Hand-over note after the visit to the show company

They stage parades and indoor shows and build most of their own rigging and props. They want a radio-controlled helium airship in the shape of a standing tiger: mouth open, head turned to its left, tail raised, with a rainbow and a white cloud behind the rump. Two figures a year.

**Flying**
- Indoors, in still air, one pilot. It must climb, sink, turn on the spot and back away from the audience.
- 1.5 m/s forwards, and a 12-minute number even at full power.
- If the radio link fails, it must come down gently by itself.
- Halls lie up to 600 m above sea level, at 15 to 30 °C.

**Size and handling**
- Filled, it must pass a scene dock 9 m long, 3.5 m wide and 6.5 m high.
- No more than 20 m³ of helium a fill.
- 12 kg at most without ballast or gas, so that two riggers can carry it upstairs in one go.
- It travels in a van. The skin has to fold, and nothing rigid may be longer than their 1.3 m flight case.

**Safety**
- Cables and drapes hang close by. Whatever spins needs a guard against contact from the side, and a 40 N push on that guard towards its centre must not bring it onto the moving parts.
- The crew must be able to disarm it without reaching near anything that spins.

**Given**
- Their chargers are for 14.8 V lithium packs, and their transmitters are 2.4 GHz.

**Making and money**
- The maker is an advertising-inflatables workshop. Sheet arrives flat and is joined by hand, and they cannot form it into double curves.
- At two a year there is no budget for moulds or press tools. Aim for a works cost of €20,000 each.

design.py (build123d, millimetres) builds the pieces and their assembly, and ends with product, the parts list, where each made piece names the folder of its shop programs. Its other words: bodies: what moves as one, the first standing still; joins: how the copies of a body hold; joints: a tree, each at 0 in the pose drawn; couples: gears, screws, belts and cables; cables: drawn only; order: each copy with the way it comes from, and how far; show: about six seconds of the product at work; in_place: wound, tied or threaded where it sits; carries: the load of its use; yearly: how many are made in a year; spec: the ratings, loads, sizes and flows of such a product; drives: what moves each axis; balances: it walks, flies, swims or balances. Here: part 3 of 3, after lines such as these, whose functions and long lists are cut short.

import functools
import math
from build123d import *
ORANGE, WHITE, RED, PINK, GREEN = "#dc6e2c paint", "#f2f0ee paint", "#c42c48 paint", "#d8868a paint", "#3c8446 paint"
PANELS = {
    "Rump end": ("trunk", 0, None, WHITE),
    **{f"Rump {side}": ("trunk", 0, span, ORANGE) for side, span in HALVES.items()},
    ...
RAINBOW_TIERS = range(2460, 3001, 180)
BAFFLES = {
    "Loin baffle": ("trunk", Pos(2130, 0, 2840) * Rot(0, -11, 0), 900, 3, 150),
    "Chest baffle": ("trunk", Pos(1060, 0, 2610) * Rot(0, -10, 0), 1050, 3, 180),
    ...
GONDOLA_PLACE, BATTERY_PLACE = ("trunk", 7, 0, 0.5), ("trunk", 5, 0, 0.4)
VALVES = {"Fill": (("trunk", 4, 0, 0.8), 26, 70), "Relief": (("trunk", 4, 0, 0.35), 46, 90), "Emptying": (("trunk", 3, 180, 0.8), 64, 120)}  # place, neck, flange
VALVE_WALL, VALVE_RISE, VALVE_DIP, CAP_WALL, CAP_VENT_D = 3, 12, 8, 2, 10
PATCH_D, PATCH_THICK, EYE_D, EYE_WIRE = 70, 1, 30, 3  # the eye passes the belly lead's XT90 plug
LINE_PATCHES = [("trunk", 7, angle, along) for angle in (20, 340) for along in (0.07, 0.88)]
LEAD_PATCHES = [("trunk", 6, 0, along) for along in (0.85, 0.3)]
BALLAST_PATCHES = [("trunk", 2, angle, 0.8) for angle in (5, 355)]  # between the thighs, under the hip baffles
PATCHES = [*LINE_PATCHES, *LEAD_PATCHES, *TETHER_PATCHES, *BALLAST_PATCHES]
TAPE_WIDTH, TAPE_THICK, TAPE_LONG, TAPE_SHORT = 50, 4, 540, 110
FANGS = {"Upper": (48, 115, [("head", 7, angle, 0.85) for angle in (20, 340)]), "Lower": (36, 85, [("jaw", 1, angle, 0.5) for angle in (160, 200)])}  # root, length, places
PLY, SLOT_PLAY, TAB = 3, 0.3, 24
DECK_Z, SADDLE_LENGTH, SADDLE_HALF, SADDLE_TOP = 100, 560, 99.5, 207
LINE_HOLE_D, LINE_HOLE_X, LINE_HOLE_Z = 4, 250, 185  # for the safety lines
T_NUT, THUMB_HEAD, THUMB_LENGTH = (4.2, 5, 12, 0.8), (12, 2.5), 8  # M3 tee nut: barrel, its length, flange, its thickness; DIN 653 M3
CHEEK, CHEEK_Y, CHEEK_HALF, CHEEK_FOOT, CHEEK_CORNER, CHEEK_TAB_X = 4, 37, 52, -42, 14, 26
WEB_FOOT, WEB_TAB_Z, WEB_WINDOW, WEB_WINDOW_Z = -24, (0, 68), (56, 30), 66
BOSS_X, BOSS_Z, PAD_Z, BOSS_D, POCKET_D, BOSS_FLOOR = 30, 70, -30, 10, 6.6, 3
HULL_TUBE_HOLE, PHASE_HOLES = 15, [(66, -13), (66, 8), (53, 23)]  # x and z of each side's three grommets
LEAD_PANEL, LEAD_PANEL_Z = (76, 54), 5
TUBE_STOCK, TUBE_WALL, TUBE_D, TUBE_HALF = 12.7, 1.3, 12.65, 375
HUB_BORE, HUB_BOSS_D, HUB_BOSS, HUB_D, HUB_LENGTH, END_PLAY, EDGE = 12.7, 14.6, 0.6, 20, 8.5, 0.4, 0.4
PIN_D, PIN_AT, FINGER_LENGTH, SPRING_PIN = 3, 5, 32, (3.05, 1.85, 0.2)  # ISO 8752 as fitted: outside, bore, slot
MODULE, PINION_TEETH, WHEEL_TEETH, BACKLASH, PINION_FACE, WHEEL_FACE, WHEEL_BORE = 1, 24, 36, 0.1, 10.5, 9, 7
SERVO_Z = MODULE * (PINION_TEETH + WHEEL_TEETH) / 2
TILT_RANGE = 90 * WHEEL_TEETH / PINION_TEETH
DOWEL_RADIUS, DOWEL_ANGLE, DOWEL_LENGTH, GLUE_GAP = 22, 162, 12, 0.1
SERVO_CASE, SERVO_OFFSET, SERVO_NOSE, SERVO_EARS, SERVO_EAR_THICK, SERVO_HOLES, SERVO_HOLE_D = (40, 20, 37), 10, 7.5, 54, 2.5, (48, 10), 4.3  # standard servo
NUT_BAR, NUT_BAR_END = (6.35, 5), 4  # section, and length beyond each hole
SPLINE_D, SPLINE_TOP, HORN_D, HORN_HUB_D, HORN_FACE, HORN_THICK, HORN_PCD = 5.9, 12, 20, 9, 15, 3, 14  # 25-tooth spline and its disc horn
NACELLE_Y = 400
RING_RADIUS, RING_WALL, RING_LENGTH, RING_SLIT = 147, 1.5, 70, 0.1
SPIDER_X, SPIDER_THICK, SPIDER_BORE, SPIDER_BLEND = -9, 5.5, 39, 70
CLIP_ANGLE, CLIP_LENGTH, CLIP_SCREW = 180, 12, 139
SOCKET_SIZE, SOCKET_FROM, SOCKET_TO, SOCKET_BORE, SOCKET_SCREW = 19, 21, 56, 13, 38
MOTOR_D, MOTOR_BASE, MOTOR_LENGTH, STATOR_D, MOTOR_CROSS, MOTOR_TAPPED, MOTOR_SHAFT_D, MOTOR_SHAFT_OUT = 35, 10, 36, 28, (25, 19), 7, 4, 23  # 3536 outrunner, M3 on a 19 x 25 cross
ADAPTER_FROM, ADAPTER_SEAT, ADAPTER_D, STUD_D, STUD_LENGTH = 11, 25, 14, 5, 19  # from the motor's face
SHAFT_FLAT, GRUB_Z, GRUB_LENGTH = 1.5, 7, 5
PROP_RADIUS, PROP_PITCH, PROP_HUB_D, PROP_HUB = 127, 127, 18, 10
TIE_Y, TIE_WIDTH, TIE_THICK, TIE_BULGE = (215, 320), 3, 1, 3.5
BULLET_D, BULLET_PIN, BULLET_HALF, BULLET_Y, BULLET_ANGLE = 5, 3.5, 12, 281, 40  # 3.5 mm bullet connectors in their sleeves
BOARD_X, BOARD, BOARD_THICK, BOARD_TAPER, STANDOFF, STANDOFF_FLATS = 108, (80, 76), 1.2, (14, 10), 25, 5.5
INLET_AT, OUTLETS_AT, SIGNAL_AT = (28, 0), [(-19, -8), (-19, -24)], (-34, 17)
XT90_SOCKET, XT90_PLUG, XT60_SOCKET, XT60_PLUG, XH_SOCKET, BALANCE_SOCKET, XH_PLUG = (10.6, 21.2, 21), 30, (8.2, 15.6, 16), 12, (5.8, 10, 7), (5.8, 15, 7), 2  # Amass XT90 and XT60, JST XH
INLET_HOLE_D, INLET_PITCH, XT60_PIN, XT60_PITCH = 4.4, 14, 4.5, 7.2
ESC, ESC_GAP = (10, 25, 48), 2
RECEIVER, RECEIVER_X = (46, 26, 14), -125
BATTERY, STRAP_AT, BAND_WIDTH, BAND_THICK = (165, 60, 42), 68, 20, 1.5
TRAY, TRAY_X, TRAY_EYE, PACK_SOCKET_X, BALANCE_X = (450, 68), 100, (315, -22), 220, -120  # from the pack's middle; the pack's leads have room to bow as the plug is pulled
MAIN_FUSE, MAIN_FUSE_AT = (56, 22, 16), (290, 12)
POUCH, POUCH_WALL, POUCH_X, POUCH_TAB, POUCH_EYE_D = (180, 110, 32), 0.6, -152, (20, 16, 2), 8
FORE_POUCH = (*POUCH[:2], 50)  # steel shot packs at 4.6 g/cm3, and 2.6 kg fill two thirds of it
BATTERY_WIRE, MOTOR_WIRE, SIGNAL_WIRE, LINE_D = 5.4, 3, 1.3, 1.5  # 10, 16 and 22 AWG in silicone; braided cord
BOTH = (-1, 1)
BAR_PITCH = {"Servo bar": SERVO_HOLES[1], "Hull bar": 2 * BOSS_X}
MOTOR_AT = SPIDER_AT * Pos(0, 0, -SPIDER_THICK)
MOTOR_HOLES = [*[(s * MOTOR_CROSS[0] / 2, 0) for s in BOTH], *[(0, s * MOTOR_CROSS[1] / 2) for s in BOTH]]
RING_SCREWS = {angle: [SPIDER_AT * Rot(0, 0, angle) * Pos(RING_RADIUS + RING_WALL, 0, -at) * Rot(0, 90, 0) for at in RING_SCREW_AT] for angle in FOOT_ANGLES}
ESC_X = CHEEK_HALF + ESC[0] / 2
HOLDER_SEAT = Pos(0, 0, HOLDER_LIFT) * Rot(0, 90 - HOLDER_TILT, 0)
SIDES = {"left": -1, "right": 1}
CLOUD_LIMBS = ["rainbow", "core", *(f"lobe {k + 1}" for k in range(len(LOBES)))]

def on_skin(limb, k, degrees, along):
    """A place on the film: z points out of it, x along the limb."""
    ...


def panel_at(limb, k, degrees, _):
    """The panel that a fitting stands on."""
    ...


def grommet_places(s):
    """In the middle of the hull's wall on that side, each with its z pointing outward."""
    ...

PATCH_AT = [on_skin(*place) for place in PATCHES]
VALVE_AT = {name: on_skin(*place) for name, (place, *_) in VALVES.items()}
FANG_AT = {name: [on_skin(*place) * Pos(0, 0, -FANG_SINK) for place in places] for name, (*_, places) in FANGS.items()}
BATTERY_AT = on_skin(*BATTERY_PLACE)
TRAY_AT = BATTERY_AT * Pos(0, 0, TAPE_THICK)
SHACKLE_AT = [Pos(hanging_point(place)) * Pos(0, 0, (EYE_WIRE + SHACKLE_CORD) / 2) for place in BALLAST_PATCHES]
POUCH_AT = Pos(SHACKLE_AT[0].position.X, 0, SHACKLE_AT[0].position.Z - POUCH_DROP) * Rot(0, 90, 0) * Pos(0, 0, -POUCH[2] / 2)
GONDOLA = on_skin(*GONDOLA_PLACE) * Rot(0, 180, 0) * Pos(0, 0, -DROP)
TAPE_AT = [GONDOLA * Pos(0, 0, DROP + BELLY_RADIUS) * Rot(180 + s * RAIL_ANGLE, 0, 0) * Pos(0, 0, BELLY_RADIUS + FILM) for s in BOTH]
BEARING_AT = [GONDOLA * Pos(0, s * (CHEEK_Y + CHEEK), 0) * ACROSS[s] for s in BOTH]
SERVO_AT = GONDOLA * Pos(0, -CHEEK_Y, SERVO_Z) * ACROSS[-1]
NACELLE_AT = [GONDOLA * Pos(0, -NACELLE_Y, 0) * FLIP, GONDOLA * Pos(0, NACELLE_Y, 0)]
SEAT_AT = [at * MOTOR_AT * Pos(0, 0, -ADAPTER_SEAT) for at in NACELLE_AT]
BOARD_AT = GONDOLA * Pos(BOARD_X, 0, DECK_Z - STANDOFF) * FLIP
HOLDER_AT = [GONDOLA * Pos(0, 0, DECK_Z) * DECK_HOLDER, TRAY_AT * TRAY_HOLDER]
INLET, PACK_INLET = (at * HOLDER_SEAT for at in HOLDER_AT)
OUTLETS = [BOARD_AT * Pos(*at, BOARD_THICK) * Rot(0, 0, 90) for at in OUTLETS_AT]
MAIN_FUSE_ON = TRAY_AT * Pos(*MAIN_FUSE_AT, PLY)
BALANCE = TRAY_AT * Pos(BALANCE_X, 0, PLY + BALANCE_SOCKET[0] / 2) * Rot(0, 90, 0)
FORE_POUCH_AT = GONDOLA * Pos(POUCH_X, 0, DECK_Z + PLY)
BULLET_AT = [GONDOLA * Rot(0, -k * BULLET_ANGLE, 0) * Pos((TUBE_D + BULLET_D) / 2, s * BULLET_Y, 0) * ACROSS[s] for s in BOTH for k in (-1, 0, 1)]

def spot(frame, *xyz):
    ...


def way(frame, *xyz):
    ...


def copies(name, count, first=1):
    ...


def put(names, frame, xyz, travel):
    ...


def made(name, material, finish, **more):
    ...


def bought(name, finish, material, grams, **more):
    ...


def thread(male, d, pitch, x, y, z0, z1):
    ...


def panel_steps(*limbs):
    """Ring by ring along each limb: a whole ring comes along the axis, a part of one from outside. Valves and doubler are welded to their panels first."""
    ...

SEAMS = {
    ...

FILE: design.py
    "Hind leg 7 right-1": "Hind leg 8 right-1",
    "Hind leg 8 right-1": "Hind leg 9 right-1",
    "Hind leg 9 right-1": "Hind leg 10 right-1",
    "Fore paw 1-1": "Fore paw 2-1, Fore sole-1",
    "Fore paw 1-2": "Fore paw 2-2, Fore sole-2",
    "Fore paw 2-1": "Fore paw 3-1",
    "Fore paw 2-2": "Fore paw 3-2",
    "Fore paw 3-1": "Fore paw 4-1",
    "Fore paw 3-2": "Fore paw 4-2",
    "Hind paw 1-1": "Hind paw 2-1, Hind sole-1",
    "Hind paw 1-2": "Hind paw 2-2, Hind sole-2",
    "Hind paw 2-1": "Hind paw 3-1",
    "Hind paw 2-2": "Hind paw 3-2",
    "Hind paw 3-1": "Hind paw 4-1",
    "Hind paw 3-2": "Hind paw 4-2",
    "Tail 1-1": "Tail 2-1",
    "Tail 2-1": "Tail 3-1",
    "Tail 3-1": "Tail 4-1",
    "Tail 4-1": "Tail 5-1",
    "Tail 5-1": "Tail 6-1",
    "Tail 6-1": "Tail 7-1",
    "Tail 7-1": "Tail end-1",
    "Rainbow 1 left-1": "Rainbow 1 right-1, Rainbow 2 left-1",
    "Rainbow 1 right-1": "Rainbow 2 right-1",
    "Rainbow 2 left-1": "Rainbow 2 right-1, Cloud core left-1, Cloud lobe 1-1, Cloud lobe 5-1",
    "Rainbow 2 right-1": "Cloud core right-1, Cloud lobe 1-1, Cloud lobe 5-1",
    "Cloud core left-1": "Cloud lobe 1-1, Cloud lobe 2-1, Cloud lobe 3-1, Cloud lobe 4-1, Cloud lobe 5-1, Cloud dome 1-7",
    "Cloud core right-1": "Cloud lobe 1-1, Cloud lobe 2-1, Cloud lobe 3-1, Cloud lobe 4-1, Cloud lobe 5-1, Cloud dome 1-6",
    "Cloud lobe 1-1": "Cloud lobe 2-1, Cloud dome 1-1",
    "Cloud lobe 2-1": "Cloud lobe 3-1, Cloud dome 1-2",
    "Cloud lobe 3-1": "Cloud lobe 4-1, Cloud dome 1-3",
    "Cloud lobe 4-1": "Cloud lobe 5-1, Cloud dome 1-4",
    "Cloud lobe 5-1": "Cloud dome 1-5",
    "Cloud dome 1-1": "Cloud dome 2-1",
    "Cloud dome 1-2": "Cloud dome 2-2",
    "Cloud dome 1-3": "Cloud dome 2-3",
    "Cloud dome 1-4": "Cloud dome 2-4",
    "Cloud dome 1-5": "Cloud dome 2-5",
    "Cloud dome 1-6": "Cloud dome 2-6",
    "Cloud dome 1-7": "Cloud dome 2-7",
    "Cloud dome 2-1": "Cloud dome 3-1",
    "Cloud dome 2-2": "Cloud dome 3-2",
    "Cloud dome 2-3": "Cloud dome 3-3",
    "Cloud dome 2-4": "Cloud dome 3-4",
    "Cloud dome 2-5": "Cloud dome 3-5",
    "Cloud dome 2-6": "Cloud dome 3-6",
    "Cloud dome 2-7": "Cloud dome 3-7",
    "Cloud dome 3-1": "Cloud dome end-1",
    "Cloud dome 3-2": "Cloud dome end-2",
    "Cloud dome 3-3": "Cloud dome end-3",
    "Cloud dome 3-4": "Cloud dome end-4",
    "Cloud dome 3-5": "Cloud dome end-5",
    "Cloud dome 3-6": "Cloud dome end-6",
    "Cloud dome 3-7": "Cloud dome end-7",
    "Loin baffle-1": "Flank 4 left-1, Flank 4 right-1, Flank 5 left-1, Flank 5 right-1",
    "Chest baffle-1": "Flank 6 left-1, Flank 6 right-1, Flank 7 left-1, Flank 7 right-1",
    **{copy: "Keel 2-1, Keel 3-1, Back 2-1, Back 3-1" for copy in copies("Hip baffle", 2)},
    **{f"Shoulder baffle {side}-1": f"Keel 8-1, Keel 9-1, Flank 8 {side}-1, Back 9-1" for side in SIDES},
    **{f"Rainbow baffle {k + 1}-1": "Rainbow 1 left-1, Rainbow 1 right-1, Rainbow 2 left-1, Rainbow 2 right-1" for k in range(len(RAINBOW_TIERS))},
    **{f"Ear baffle-{n}": f"Ear root {side}-1, Ear 1-{n}" for n, side in enumerate(SIDES, 1)},
}
PANEL_TRAVEL = 60
WELDED_ON = {"Belly doubler-1": GONDOLA_PLACE, **{f"{name} valve-1": place for name, (place, *_) in VALVES.items()}}
SERVO = "digital servo 40 x 20, 5 V, 1.7 N m, 180 degrees, metal gears"
MOTOR = "brushless outrunner motor 3536, 600 rpm/V, 14.8 V 350 W"
BEARING = "flanged ball bearing FR1212ZZ 12.7 x 19.05 x 3.97"
XT90, XT60, XH, BULLET = "XT90 connector, 45 A", "XT60 connector, 30 A", "JST XH connector, 3 poles", "bullet connector 3.5 mm, 35 A, sleeved"
VALVE_KINDS = {"Fill": ("non-return filling valve", "valve cap with seal"), "Relief": ("pressure relief valve 3 mbar", "vented valve cap"), "Emptying": ("screw valve", "valve cap with seal")}
STEEL, BLACK, YELLOW, COPPER_RED = "steel", "black plastic", "#e0b020 plastic", "#9c3a22 paint"
RIBS = ["Front rib-1", *copies("Saddle rib", 3)]
UP, DOWN, AFT, FORE = (0, 0, 1), (0, 0, -1), (1, 0, 0), (-1, 0, 0)


def lead(d, finish, *points):
    """A cable through (body, frame, place, direction)."""
    return {"d": d, "finish": finish, "through": [[body, spot(frame, *xyz), way(frame, *heading)] for body, frame, xyz, heading in points]}


def battery_lead(s, finish):
    """From the tray to the stern's plug. The red one (1) begins at the main fuse."""
    y, pole, eye, mouth = s * (BATTERY_WIRE / 2 + 0.2), s * XT90_SOCKET[1] / 4, EYE_D / 3, XT90_SOCKET[2] + XT90_PLUG
    front, rear = (on_skin(*place) for place in LEAD_PATCHES)
    start = [("frame", MAIN_FUSE_ON, (MAIN_FUSE[0] / 2, 0, MAIN_FUSE[2] / 2), AFT)] if s > 0 else [
        ("frame", PACK_INLET, (0, -pole, 0), DOWN), ("frame", TRAY_AT, (MAIN_FUSE_AT[0] - MAIN_FUSE[0] / 2, pole, PLY + MAIN_FUSE[2] / 2), AFT)]
    return lead(BATTERY_WIRE, finish, *start, ("frame", rear, (0, y, eye), AFT),
                ("frame", on_skin(*LEAD_PATCHES[0][:3], 0.58), (0, y, 45), AFT), ("frame", front, (0, y, eye), AFT),
                ("frame", GONDOLA, (SADDLE_LENGTH / 2, y, DECK_Z - 50), FORE), ("frame", INLET, (0, -pole, mouth), DOWN))


def pack_lead(s, finish):
    pole = s * XT90_SOCKET[1] / 4
    return lead(BATTERY_WIRE, finish, ("frame", TRAY_AT, (BATTERY[0] / 2, pole, PLY + BATTERY[2] - BATTERY_WIRE), AFT), ("frame", PACK_INLET, (0, -pole, XT90_SOCKET[2] + XT90_PLUG), DOWN))


def inlet_lead(s, finish):
    """From the stern's socket, in one arc, to the back of the board."""
    x, y = INLET_AT[0], -s * INLET_PITCH / 2
    return lead(BATTERY_WIRE, finish, ("frame", INLET, (0, -s * XT90_SOCKET[1] / 4, 0), DOWN), ("frame", BOARD_AT, (x + 7, y, -14.5), (-1, 0, 0.7)), ("frame", BOARD_AT, (x, y, 0), UP))


def balance_lead(k, finish):
    y = k * BALANCE_SOCKET[1] / 6
    return lead(SIGNAL_WIRE, finish, ("frame", TRAY_AT, (-BATTERY[0] / 2, y, PLY + BATTERY[2] / 3), FORE), ("frame", BALANCE, (0, y, BALANCE_SOCKET[2] + XH_PLUG), DOWN))


def phase_leads(s, k, finish):
    """From the controller, through a grommet, to a bullet connector on the cross tube, and from there to the motor."""
    z, angle, bullet, grommet = PHASE_HOLES[k][1], math.radians(24 * (k - 1)), BULLET_AT[3 * BOTH.index(s) + k], GONDOLA * grommet_places(s)[k]
    x, up = ((TUBE_D + MOTOR_WIRE) / 2 * f(angle) for f in (math.cos, math.sin))
    out, base = (0, s, 0), SPIDER_X - SPIDER_THICK + MOTOR_BASE - MOTOR_WIRE / 2
    return [lead(MOTOR_WIRE, finish,
                ("frame", GONDOLA, (ESC_X + 2, s * (ESC[1] + ESC_GAP / 2), 0.85 * z), out), ("frame", grommet, (0, 0, -MOTOR_WIRE), UP), ("frame", grommet, (0, 0, MOTOR_WIRE), UP),
                ("frame", GONDOLA, (ESC_X - 10, s * 140, up - 40), (-0.3, s, 0)),
                ("tilt", GONDOLA, (x, s * TIE_Y[0], up), out), ("tilt", GONDOLA, (SOCKET_SIZE / 2 + MOTOR_WIRE, s * (NACELLE_Y - RING_RADIUS + CLIP_LENGTH - RING_WALL), up), out), ("tilt", bullet, (0, 0, 0), UP)),
            lead(MOTOR_WIRE, finish,
                ("tilt", bullet, (0, 0, 2 * BULLET_HALF), UP), ("tilt", GONDOLA, (x, s * TIE_Y[1], up), out),
                ("tilt", GONDOLA, (15 + up, s * (NACELLE_Y - SOCKET_TO), -10), (0, s, -0.9)),
                ("tilt", GONDOLA, (base + 5 + up / 2, s * (NACELLE_Y - 17 - up), -38 + up), (-0.3, s, 0)),
                ("tilt", GONDOLA, (base, s * NACELLE_Y - s * up, -MOTOR_D / 2), UP))]


def controller_lead(k, pole, finish):
    y, grip = BOTH[k] * (ESC[1] + ESC_GAP) / 2 + pole * XT60_PITCH / 2, XT60_SOCKET[2] + XT60_PLUG
    return lead(MOTOR_WIRE, finish, ("frame", OUTLETS[k], (0, pole * XT60_PITCH / 2, grip), UP),
                ("frame", GONDOLA, (ESC_X + 26, y, WEB_FOOT), DOWN), ("frame", GONDOLA, (ESC_X + 13, y, WEB_FOOT - 13), FORE), ("frame", GONDOLA, (ESC_X, y, WEB_FOOT), UP))


def signal_lead(y, colours, *rest):
    """Its cores side by side, from the receiver's pins through the fore web's window."""
    points = [((RECEIVER_X + RECEIVER[0] / 2, y * 2 / 3, DECK_Z - RECEIVER[2] / 2), AFT), ((-CHEEK_HALF, y, WEB_WINDOW_Z), AFT), *rest]
    aside = [(k - (len(colours) - 1) / 2) * SIGNAL_WIRE for k in range(len(colours))]
    return [lead(SIGNAL_WIRE, f"{colour} rubber", *[("frame", GONDOLA, (x, y + dy, z), heading) for (x, y, z), heading in points]) for dy, colour in zip(aside, colours)]


def safety_line(place):
    eye = on_skin(*place)
    x, y, _ = (GONDOLA.inverse() * eye).position
    hole = (math.copysign(LINE_HOLE_X, x), math.copysign(SADDLE_HALF, y), LINE_HOLE_Z)
    return lead(LINE_D, "white plastic", ("frame", GONDOLA, hole, (0, y, 0)), ("frame", eye, (0, 0, EYE_D * 3 / 4), (0, y, -0.2 * abs(y))))


def catch_line(frame, xyz, place):
    """Holds the battery if its tape should peel."""
    return lead(LINE_D, "white plastic", ("frame", frame, xyz, (1, 0, 0.3)), ("frame", on_skin(*place), (0, 0, EYE_D * 3 / 4 - (EYE_WIRE + LINE_D) / 2), AFT))


def nacelle_steps(n):
    at, motor, s = NACELLE_AT[n], NACELLE_AT[n] * MOTOR_AT, BOTH[n]
    return [
        {"group": f"nacelle {n + 1}", "steps": [
            {"put": [f"Motor mount-{n + 1}"]},
            put([f"Motor plate-{n + 1}"], motor, DOWN, 20), put(copies("Plate screw", 2, 2 * n + 1), motor, DOWN, 20),
            put([f"Motor stator-{n + 1}", f"Motor rotor-{n + 1}"], motor, UP, 40),
            *[put(copies(name, 4, 4 * n + 1), motor, DOWN, 20) for name in ("Motor washer", "Motor screw")],
            put([f"Can guard-{n + 1}"], motor, UP, 40),
            *[put(copies(name, 2, 2 * n + 1), motor, UP, 15) for name in ("Plate washer", "Plate nut")],
            put([f"Propeller adapter-{n + 1}"], motor, DOWN, 20),
            put([f"Adapter screw-{n + 1}"], motor, AFT, 10),
            put([f"Guard ring-{n + 1}"], motor, DOWN, 60), put([f"Ring lip-{n + 1}"], motor, DOWN, 10),
            put([f"Ring clip-{n + 1}"], motor, UP, 50),
            *[put(copies("Ring screw", 2, 6 * n + 2 * k + 1), at * pair[0], UP, 10) for k, pair in enumerate(RING_SCREWS.values())]]},
        put([f"@nacelle {n + 1}"], GONDOLA, (0, s, 0), RING_RADIUS),
        put([f"Mount screw-{n + 1}"], motor, DOWN, 40), *[put([f"{name}-{n + 1}"], motor, UP, 15) for name in ("Mount washer", "Mount nut")],
        put([f"Clip screw-{n + 1}"], GONDOLA, UP, 30), put([f"Clip nut-{n + 1}"], GONDOLA, DOWN, 10),
        *[put([f"{name}-{copy}"], motor, DOWN, 70) for name, copy in ((f"{('Left', 'Right')[n]} propeller", 1), ("Propeller washer", n + 1), ("Propeller nut", n + 1))],
    ]


def lead_panel_steps(n):
    """The grommets, with the leads in them, go into the panel on the bench."""
    name, s = ("Left lead panel", "Right lead panel")[n], BOTH[n]
    return [
        {"group": name, "steps": [{"put": [f"{name}-1"]}, *[put([f"Grommet-{3 * n + k}"], GONDOLA * at, UP, 10) for k, at in enumerate(grommet_places(s), 1)]]},
        put([f"@{name}"], GONDOLA, (0, s, 0), 10), put([f"Panel screw-{n + 1}"], GONDOLA, (0, s, 0), 40),
    ]


def socket_steps(n, socket):
    at = HOLDER_AT[n]
    return [put([f"Socket holder-{n + 1}"], at, UP, 20), put(copies("Holder screw", 2, 2 * n + 1), at, DOWN, 15), put([socket], at * HOLDER_SEAT, UP, 25)]


product = {
    "name": "Radio-controlled flying tiger",
    "yearly": 2,
    "balances": True,  # it flies: helium carries it, and it hangs level under its centre of lift, with no gyro or balance controller
    "pieces": {
        **{name: made(name, "fabric", finish)[name] for name, (*_, finish) in PANELS.items()},
        **{name: made(name, "fabric", "white plastic")[name] for name in BAFFLES},
        **made("Belly doubler", "fabric", WHITE),
        **made("Upper fang", "foam", "white plastic"),
        **made("Lower fang", "foam", "white plastic"),
        **{name: made(name, "plywood", WHITE)[name] for name in ("Deck", "Saddle side", "Front rib", "Saddle rib", "Rail", "Battery tray", "Hatch")},
        **{name: made(name, "plywood", "birch")[name] for name in ("Left cheek", "Right cheek", "Web", "Stop")},
        **{name: made(name, "PA12", "white plastic")[name] for name in ("Bow", "Stern", "Left lead panel", "Right lead panel", "Motor mount", "Can guard", "Ring clip", "Socket holder")},
        **made("Guard ring", "PC", "white plastic"),
        **made("Ring lip", "PC", "white plastic"),
        **made("Motor plate", "aluminium 6061-T6", "aluminium"),
        **made("Cross tube", "aluminium 6061-T6", "black anodised aluminium"),
        **{name: made(name, "acetal (POM)", "white plastic")[name] for name in ("Pinion", "Collar", "Wheel", "Bearing block")},
        **{name: made(name, "aluminium 6061-T6", "aluminium", threads=[thread(False, 3, 0.5, 0, s * pitch / 2, 0, NUT_BAR[1]) for s in BOTH])[name] for name, pitch in BAR_PITCH.items()},
        **made("Power board", "FR4", "green plastic"),
        **{f"{name} valve": bought(f"weld-in {VALVE_KINDS[name][0]}, {neck} mm neck", "white plastic", "TPU", flange // 5, threads=[thread(True, neck, 2, 0, 0, VALVE_RISE, 2 * CAP_WALL)]) for name, (_, neck, flange) in VALVES.items()},
        **{f"{name} cap": bought(f"{VALVE_KINDS[name][1]}, {neck} mm", "white plastic", "PP", neck // 5, threads=[thread(False, neck, 2, 0, 0, VALVE_RISE, 2 * CAP_WALL)]) for name, (_, neck, _) in VALVES.items()},
        "Load patch": bought(f"load patch with eye, 70 mm, eye {EYE_D - EYE_WIRE} mm inside", "white plastic", "TPU", 5),
        "Long tape": bought("hook-and-loop tape 50 x 540", "white plastic", "fabric", 22),
        "Short tape": bought("hook-and-loop tape 50 x 110", "white plastic", "fabric", 5),
        "Edge tape": bought("self-adhesive polyurethane tape 35 x 480", "white plastic", "TPU", 6),
        "Ballast pouch": bought("zipped ballast pouch 180 x 110 with two eyelet tabs", "white plastic", "fabric", 20),
        "Fore ballast pouch": bought("zipped ballast pouch 180 x 110 x 50 with two eyelet tabs", "white plastic", "fabric", 24),
        "Shackle": bought("soft shackle of 3 mm braided cord", "white plastic", "fabric", 1),
        # The pack's own board reads its thermistor and guards charging; in flight it only sounds a warning, so that it cannot cut the radio off
        "Battery": bought("lithium-polymer smart battery pack 4S 14.8 V 8 Ah 25 C with built-in protection and thermistor, and balance lead", "#2c3c64 plastic", "PVC", 760),
        "Main fuse": bought("MIDI fuse 40 A in a holder with a snap lid", BLACK, "PA6", 24),
        **{f"Balance {half}": bought("JST XH connector, 5 poles", "white plastic", "PA6", 0.4) for half in ("socket", "plug")},
        "Grommet": bought("rubber grommet for a 7 mm hole and a 3 mm lead", "black rubber", "rubber", 0.4),
        **{f"{name} nut": bought("tee nut M3", "zinc steel", "steel DC01", 1, threads=[thread(False, 3, 0.5, 0, 0, T_NUT[1], -T_NUT[3])]) for name in ("Hatch", "Panel")},
        "Hatch screw": bought(f"knurled thumb screw DIN 653 M3 x {THUMB_LENGTH}", "zinc steel", "free-cutting steel 11SMnPb30", 2.6, threads=[thread(True, 3, 0.5, 0, 0, -THUMB_LENGTH, 0)]),
        "Battery strap": bought("hook-and-loop strap 20 mm", BLACK, "fabric", 4),
        "Bearing outer ring": bought(BEARING, STEEL, "bearing steel 100Cr6", 2),
        "Bearing inner ring": bought(BEARING, STEEL, "bearing steel 100Cr6", 1),
        "Servo case": bought(SERVO, BLACK, "PA6-GF30", 55),
        "Servo output": bought(SERVO, "brass", "brass C360", 2.4, threads=[thread(False, 3, 0.5, 0, 0, SPLINE_TOP, SPLINE_TOP - 6)]),
        "Servo horn": bought("servo disc horn, 25-tooth spline", "aluminium", "aluminium 6061-T6", 3, threads=[thread(False, 3, 0.5, at.position.X, at.position.Y, HORN_FACE, HORN_FACE - HORN_THICK) for at in PolarLocations(HORN_PCD / 2, 4)]),
        "Motor stator": bought(MOTOR, COPPER_RED, "aluminium 6061-T6", 62, threads=[thread(False, 3, 0.5, x, y, 0, MOTOR_TAPPED) for x, y in MOTOR_HOLES]),

        "Motor rotor": bought(MOTOR, COPPER_RED, "steel C45", 46),
        "Propeller adapter": bought("propeller adapter for a 4 mm shaft, M5", "aluminium", "aluminium 6061-T6", 6, threads=[
            thread(True, STUD_D, 0.8, 0, 0, -STUD_LENGTH, -PROP_HUB / 2), {"male": False, "d": 3, "pitch": 0.5, "from": [ADAPTER_D / 2, 0, GRUB_Z], "to": [SHAFT_FLAT, 0, GRUB_Z]}]),
        "Left propeller": bought("three-blade propeller 10 x 5, left-handed", "grey plastic", "PA6-GF30", 22),
        "Right propeller": bought("three-blade propeller 10 x 5, right-handed", "grey plastic", "PA6-GF30", 22),
        "Cable tie": bought("cable tie 3 mm", BLACK, "PA6", 0.3),
        "Standoff": bought(f"hexagon standoff M3 x {STANDOFF}, tapped through", "aluminium", "aluminium 6061-T6", 1.3, threads=[thread(False, 3, 0.5, 0, 0, 0, STANDOFF)]),
        **{name: bought(f"slotted spring pin ISO 8752 3 x {length}", "blackened steel", "spring steel", length / 30) for name, length in (("Pinion pin", HUB_D), ("Finger pin", FINGER_LENGTH))},
        **{f"{name} {half}": bought(XT90, BLACK, "PA6", 8) for name in ("Battery", "Pack") for half in ("socket", "plug")},
        **{f"Phase {half}": bought(BULLET, "red rubber", "brass C360", 0.6) for half in ("socket", "plug")},
        **{f"Controller {half}": bought(XT60, YELLOW, "PA6", 4) for half in ("socket", "plug")},
        **{f"Receiver {half}": bought(XH, "white plastic", "PA6", 0.3) for half in ("socket", "plug")},
        "Speed controller": bought("reversible brushless speed controller 14.8 V 30 A, without BEC", "#b02820 plastic", "PVC", 28),
        "Receiver": bought("2.4 GHz receiver 5 V, 6 channels, with failsafe, voltage telemetry and built-in aerials", BLACK, "ABS", 14),
        **{name: {"bought": size} for name, size in {
            **{f"{name} screw": "ISO4762 M3x12" for name in ("Servo", "Block", "Wheel", "Hull")}, **{f"{name} washer": "ISO7089 M3" for name in ("Servo", "Block", "Motor", "Deck", "Plate", "Mount")},
            "Board screw": "ISO4762 M3x8", "Deck screw": "ISO4762 M3x8", "Horn screw": "ISO4762 M3x8", "Motor screw": "ISO4762 M3x8", "Mount screw": "ISO4762 M3x35",
            "Plate screw": "ISO4762 M3x16", "Plate nut": "ISO10511 M3", "Clip screw": "ISO4762 M3x25", "Clip nut": "ISO10511 M3", "Panel screw": "ISO4762 M3x8", "Holder screw": "WOOD 3x12",
            "Ring screw": "TAPPING 2.2x9.5", "Adapter screw": f"ISO4026 M3x{GRUB_LENGTH}", "Block nut": "ISO10511 M3", "Mount nut": "ISO10511 M3",
            "Propeller nut": "ISO7040 M5", "Propeller washer": "ISO7089 M5", "Stop dowel": f"ISO2338 3x{DOWEL_LENGTH}"}.items()},
    },
    "bodies": {
        "frame": ["Deck-1"],
        "servo": ["Servo output-1", "Servo horn-1", "Horn screw-1", "Wheel-1", *copies("Wheel screw", 4)],
        "tilt": ["Cross tube-1", "Pinion-1", "Collar-1", "Pinion pin-1", "Finger pin-1", *copies("Cable tie", 4), *copies("Motor screw", 8), *copies("Motor washer", 8),
                 *copies("Ring screw", 12), *copies("Phase socket", 6), *copies("Phase plug", 6), *[copy for name in ("Plate screw", "Plate washer", "Plate nut") for copy in copies(name, 4)],
                 *[copy for name in ("Motor plate", "Can guard", "Mount washer", "Clip screw", "Clip nut", "Ring lip") for copy in copies(name, 2)],
                 *[copy for name in ("Bearing inner ring", "Motor mount", "Ring clip", "Mount screw", "Mount nut", "Guard ring", "Motor stator") for copy in copies(name, 2)]],
        **{f"{side} propeller": [f"{side.title()} propeller-1", *[f"{name}-{n}" for name in ("Motor rotor", "Propeller adapter", "Adapter screw", "Propeller washer", "Propeller nut")]] for n, side in enumerate(SIDES, 1)},
    },
    # Every screw that has no lock nut and cuts no thread of its own is set with thread locker, which is not listed as a join
    "joins": [
        *[[a, b, "weld"] for a, others in SEAMS.items() for b in others.split(", ")],
        *[[copy, panel_at(*place), "weld"] for copy, place in WELDED_ON.items()],
        *[[f"Load patch-{n}", panel_at(*place), "glue"] for n, place in enumerate(PATCHES, 1)],
        *[[f"{name} fang-{n}", panel_at(*place), "glue"] for name, (*_, places) in FANGS.items() for n, place in enumerate(places, 1)],
        *[[f"Long tape-{n}", other, "glue"] for n in (1, 2) for other in ("Belly doubler-1", f"Rail-{n}")],
        *[["Short tape-1", other, "glue"] for other in (panel_at(*BATTERY_PLACE), "Battery tray-1")],
        *[[f"Shackle-{n}", other, "linked"] for n, place in enumerate(BALLAST_PATCHES, 1) for other in (f"Load patch-{PATCHES.index(place) + 1}", "Ballast pouch-1")],
        ["Fore ballast pouch-1", "Deck-1", "rests"],
        *[[band, other, "tie"] for band in copies("Battery strap", 2) for other in ("Battery-1", "Battery tray-1")],
        ["Battery socket-1", "Socket holder-1", "glue"], ["Pack socket-1", "Socket holder-2", "glue"], *[[a, "Battery tray-1", "glue"] for a in ("Main fuse-1", "Balance socket-1")],
        *[[f"{a}-{n}", f"{b}-{n}", "glue"] for a, b in (("Ring lip", "Guard ring"), ("Edge tape", "Saddle side")) for n in (1, 2)],
        *[[a, "Front rib-1", "glue"] for a in copies("Hatch nut", 2)], ["Panel nut-1", "Left cheek-1", "glue"], ["Panel nut-2", "Right cheek-1", "glue"],
        *[["Deck-1", other, "glue"] for other in (*copies("Saddle side", 2), *RIBS, *copies("Web", 2), "Left cheek-1", "Right cheek-1")],
        *[[a, b, "glue"] for a in RIBS for b in (*copies("Saddle side", 2), *copies("Rail", 2))],
        *[[a, b, "glue"] for a in copies("Web", 2) for b in ("Left cheek-1", "Right cheek-1")],
        ["Hull bar-1", "Left cheek-1", "glue"], ["Hull bar-2", "Right cheek-1", "glue"], ["Stop-1", "Right cheek-1", "glue"],
        *[[a, b, "glue"] for a in copies("Stop dowel", 2) for b in ("Right cheek-1", "Stop-1")],
        ["Receiver-1", "Deck-1", "glue"], *[[a, "Web-2", "glue"] for a in copies("Speed controller", 2)],
        *[[f"Bearing outer ring-{n}", f"Bearing block-{n}", "press"] for n in (1, 2)],
        *[[a, "Cross tube-1", "press"] for a in ("Pinion pin-1", "Finger pin-1")],
        *[[a, "Cross tube-1", "tie"] for a in copies("Cable tie", 4)],
        *[[a, "Power board-1", "solder"] for a in ("Receiver socket-1", *copies("Controller socket", 2))],
    ],
    "joints": [
        {"name": "tilt", "type": "hinge", "on": "frame", "moves": "tilt", "at": spot(GONDOLA, 0, 0, 0), "axis": [0, 1, 0], "range": [-TILT_RANGE, TILT_RANGE]},
        {"name": "servo", "type": "hinge", "on": "frame", "moves": "servo", "at": spot(SERVO_AT, 0, 0, 0), "axis": [0, 1, 0]},
        *[{"name": f"{side} propeller", "type": "hinge", "on": "tilt", "moves": f"{side} propeller", "at": spot(at, 0, 0, 0), "axis": way(GONDOLA, *FORE)} for side, at in zip(SIDES, SEAT_AT)],
    ],
    # The servo's 180 degrees drive the tube's 270; here the servo's hinge follows the joint and has no range of its own
    "couples": [{"follows": "servo", "drive": "tilt", "ratio": -PINION_TEETH / WHEEL_TEETH, "between": ["Wheel-1", "Pinion-1"]}],
    "drives": [
        {"joint": "tilt", "by": ["Servo case-1", "Servo output-1"], "rated": 0.35, "peak": 1.0, "speed": 180},
        *[{"joint": f"{side} propeller", "by": [f"Motor stator-{n}", f"Motor rotor-{n}"], "rated": 0.19, "peak": 0.23, "speed": 7800 * 6} for n, side in enumerate(SIDES, 1)],
    ],
    # Battery rail, 14.8 V, 27 A at full thrust (33 A on a full pack): pack, XT90 (45 A) on the tray, 40 A main fuse beside it, red and black 10 AWG lead along the belly,
    # XT90 at the stern, two short leads to the power board. The pack's plug, 1 m behind the propellers, is pulled to disarm; the stern's does the same.
    # The five-core balance lead is for the charger, and parks in a blind socket on the tray.
    # Motors, 13 A and 11 N each (16 A and 270 W on a full pack): a 25 A fuse each in a 30 A holder, XT60 plug (30 A), red and black lead, 30 A speed controller,
    # three phase leads through the lead panel, in a slack loop, and along the cross tube to bullet connectors.
    # 5 V rail, 3 A, from the board's step-down regulator, on a 2 A fuse of its own, so that radio, tilt and one motor outlive a motor's fuse.
    # The XH lead takes it, with the pack's divided voltage for telemetry, to the receiver.
    # Two-core leads take pulses from the receiver to both controllers, and a three-core lead pulses and 5 V to the servo, whose potentiometer is the only encoder.
    # These leads have plugs at the receiver's pins, which are not drawn
    # The transmitter's throttle cut, or loss of signal, stops the motors. There is no brake and no fan.
    "cables": [
        *[run(s, finish) for run in (pack_lead, battery_lead, inlet_lead) for s, finish in ((1, "red rubber"), (-1, "black rubber"))],
        lead(BATTERY_WIRE, "red rubber", ("frame", PACK_INLET, (0, -XT90_SOCKET[1] / 4, 0), DOWN), ("frame", MAIN_FUSE_ON, (-MAIN_FUSE[0] / 2, 0, MAIN_FUSE[2] / 2), AFT)),
        *[balance_lead(k, f"{colour} rubber") for k, colour in enumerate(("red", "yellow", "white", "blue", "black"), -2)],
        *[controller_lead(k, pole, finish) for k in (0, 1) for pole, finish in ((-1, "red rubber"), (1, "black rubber"))],
        *[run for s in BOTH for k, finish in enumerate(("black rubber", "red rubber", "#1c2440 rubber")) for run in phase_leads(s, k, finish)],
        *signal_lead(-15, ("orange", "red", "brown"), ((-CHEEK_HALF + 10, -15, SERVO_Z + 15), DOWN), ((-SERVO_OFFSET - SERVO_CASE[0] / 2, -15, SERVO_Z), AFT)),
        *signal_lead(-8, ("red", "black", "yellow"), ((CHEEK_HALF - 12, -SIGNAL_AT[1], WEB_WINDOW_Z - 10), AFT), ((ESC_X + 8, -SIGNAL_AT[1], WEB_WINDOW_Z - 10), AFT),
                     ((BOARD_X + SIGNAL_AT[0], -SIGNAL_AT[1], DECK_Z - STANDOFF - BOARD_THICK - XH_SOCKET[2] - XH_PLUG), UP)),
        *[core for s in BOTH for core in signal_lead(s * 4 + 3, ("white", "black"), ((CHEEK_HALF, s * 4, WEB_WINDOW_Z), AFT), ((ESC_X + 8, s * 4, WEB_WINDOW_Z - 18), DOWN), ((ESC_X, s * 4, WEB_FOOT + ESC[2]), DOWN))],
        *[safety_line(place) for place in LINE_PATCHES],
        catch_line(BATTERY_AT, (*TRAY_EYE, TAPE_THICK + PLY + LINE_D / 2), LEAD_PATCHES[1]),
        # The fore pouch's catch line, clipped to one of its eyelets
        lead(LINE_D, "white plastic", ("frame", FORE_POUCH_AT, (-(FORE_POUCH[0] + POUCH_TAB[0] + POUCH_EYE_D - LINE_D) / 2, SHACKLE_AT[0].position.Y, FORE_POUCH[2] / 2), UP),
             ("frame", GONDOLA, (-LINE_HOLE_X, -SADDLE_HALF, LINE_HOLE_Z), (0, -1, 0))),
    ],
    # The panels are welded limp and take their places when the envelope is filled; here each comes in its filled shape
    "order": [
        *panel_steps("trunk", "head", "jaw", "left ear", "right ear", "ear", "tail", "rainbow", "core", *CLOUD_LIMBS[2:], "dome"),
        *panel_steps(*[f"{side} {pair} leg" for pair in ("fore", "hind") for side in SIDES], "fore paw", "hind paw"),
        *[put([f"{name} cap-1"], at, UP, 25) for name, at in VALVE_AT.items()],
        *[put([f"Load patch-{n}"], at, UP, 20) for n, at in enumerate(PATCH_AT, 1)],
        *[put([f"{name} fang-{n}"], at, UP, 20) for name, places in FANG_AT.items() for n, at in enumerate(places, 1)],
        *[put([f"Long tape-{n}"], at, UP, 20) for n, at in enumerate(TAPE_AT, 1)],
        put(["Short tape-1"], BATTERY_AT, UP, 20),
        {"group": "gondola", "steps": [
            {"put": ["Left cheek-1"]},
            put(copies("Web", 2), GONDOLA, (0, 1, 0), 20),
            put(["Right cheek-1"], GONDOLA, (0, 1, 0), 20),
            *[put([f"Hull bar-{n}", f"Panel nut-{n}"], GONDOLA, (0, -s, 0), 10) for n, s in enumerate(BOTH, 1)],
            put(["Stop-1"], GONDOLA, (0, 1, 0), 10), put(copies("Stop dowel", 2), GONDOLA, (0, 1, 0), 15),
            put(["Deck-1"], GONDOLA, UP, 20),
            put(RIBS, GONDOLA, UP, 20),
            *[put([f"Saddle side-{n}"], GONDOLA, (0, s, 0), 20) for n, s in enumerate(BOTH, 1)],
            *[put([f"Edge tape-{n}"], GONDOLA, (0, s, 0), 10) for n, s in enumerate(BOTH, 1)],
            put(copies("Hatch nut", 2), GONDOLA, AFT, 10),
            *socket_steps(0, "Battery socket-1"),
            put(copies("Standoff", 4), GONDOLA, DOWN, 20), put(copies("Deck washer", 4), GONDOLA, UP, 10), put(copies("Deck screw", 4), GONDOLA, UP, 15),
            *[put([f"Rail-{n}"], at, DOWN, 20) for n, at in enumerate(TAPE_AT, 1)],
            *[step for n, at in enumerate(BEARING_AT, 1) for step in (
                {"group": f"bearing {n}", "steps": [{"put": [f"Bearing block-{n}"]}, put([f"Bearing outer ring-{n}", f"Bearing inner ring-{n}"], at, UP, 10)]},
                put([f"@bearing {n}"], at, DOWN, 10), *[put(copies(name, 2, 2 * n - 1), at, UP, 15) for name in ("Block washer", "Block screw")], put(copies("Block nut", 2, 2 * n - 1), at, DOWN, 10))],
            put(["Servo case-1", "Servo output-1"], SERVO_AT, DOWN, 110),
            put(copies("Servo bar", 2), SERVO_AT, UP, 10), *[put(copies(name, 4), SERVO_AT, DOWN, 95) for name in ("Servo washer", "Servo screw")],
            put(["Servo horn-1"], SERVO_AT, UP, 15), put(["Horn screw-1"], SERVO_AT, UP, 15),
            put(["Cross tube-1"], GONDOLA, (0, 1, 0), TUBE_HALF + CHEEK_HALF),
            put(["Pinion-1"], GONDOLA, (0, -1, 0), TUBE_HALF), put(["Collar-1"], GONDOLA, (0, 1, 0), TUBE_HALF),
            put(["Pinion pin-1"], GONDOLA, DOWN, 25), put(["Finger pin-1"], GONDOLA, UP, 25),
            put(["Wheel-1"], SERVO_AT, UP, 15), put(copies("Wheel screw", 4), SERVO_AT, UP, 15),
            {"group": "board", "steps": [{"put": ["Power board-1"]}, put(["Receiver socket-1", *copies("Controller socket", 2)], BOARD_AT, UP, 10)]},
            put(["@board"], GONDOLA, DOWN, 20), put(copies("Board screw", 4), GONDOLA, DOWN, 15),
            put(copies("Speed controller", 2), GONDOLA, AFT, 20), put(["Receiver-1"], GONDOLA, DOWN, 20),
            put(["Receiver plug-1", *copies("Controller plug", 2)], GONDOLA, DOWN, 15),
            *lead_panel_steps(0), *lead_panel_steps(1),
            *[{"put": [name], "path": [[slide * v for v in way(GONDOLA, *AFT)], [2 * DECK_Z * v for v in way(GONDOLA, *DOWN)]]} for name, slide in (("Bow-1", -BOSS_X), ("Stern-1", LEAD_PANEL[0] + BOSS_D))],
            *[put([f"Hull screw-{n}", f"Hull screw-{n + 2}"], GONDOLA, (0, s, 0), 40) for n, s in enumerate(BOTH, 1)],
            *nacelle_steps(0), *nacelle_steps(1),
            *[put([f"Phase socket-{n}", f"Phase plug-{n}"], at, AFT, 10) for n, at in enumerate(BULLET_AT, 1)],
            {"put": copies("Cable tie", 4), "in_place": "tied"}]},
        put(["@gondola"], GONDOLA, DOWN, 100),
        {"group": "battery", "steps": [
            {"put": ["Battery tray-1"]}, *socket_steps(1, "Pack socket-1"), put(["Main fuse-1", "Balance socket-1", "Battery-1"], BATTERY_AT, UP, 20),
            {"put": copies("Battery strap", 2), "in_place": "wound"}, put(["Balance plug-1"], BALANCE, UP, 10)]},
        put(["@battery"], BATTERY_AT, UP, 50),
        put(["Fore ballast pouch-1"], GONDOLA, FORE, SADDLE_LENGTH / 2), put(["Hatch-1"], GONDOLA, FORE, 10), put(copies("Hatch screw", 2), GONDOLA, FORE, 15),
        put(["Ballast pouch-1"], POUCH_AT, AFT, 50), {"put": copies("Shackle", 2), "in_place": "tied"},
        put(["Battery plug-1"], INLET, UP, 25), put(["Pack plug-1"], PACK_INLET, UP, 15),
    ],
    "show": [
        {"move": {"left propeller": -720, "right propeller": 720}, "seconds": 1, "steady": True},
        {"move": {"tilt": 90, "left propeller": -1800, "right propeller": 1800}, "seconds": 1.5, "steady": True},
        {"move": {"tilt": -90, "left propeller": -3240, "right propeller": 3240}, "seconds": 2, "steady": True},
        {"move": {"tilt": 0, "left propeller": -2160, "right propeller": 4320}, "seconds": 1.5, "steady": True},
    ],
    # The envelope's 16.9 m3 of helium lift 17.55 kg at sea level and 20 C, and the figure weighs 13.7 kg with its cables.
    # Steel shot in sealed sachets, 2.6 kg fore and 1.35 kg aft, trims it level and 0.1 kg heavy, so that it sinks when the motors stop.
    "carries": [{"on": ["Fore ballast pouch-1"], "newtons": 26}, {"on": ["Ballast pouch-1"], "newtons": 13}],
    "spec": {"grams": 12000, "volts": 14.8},
}
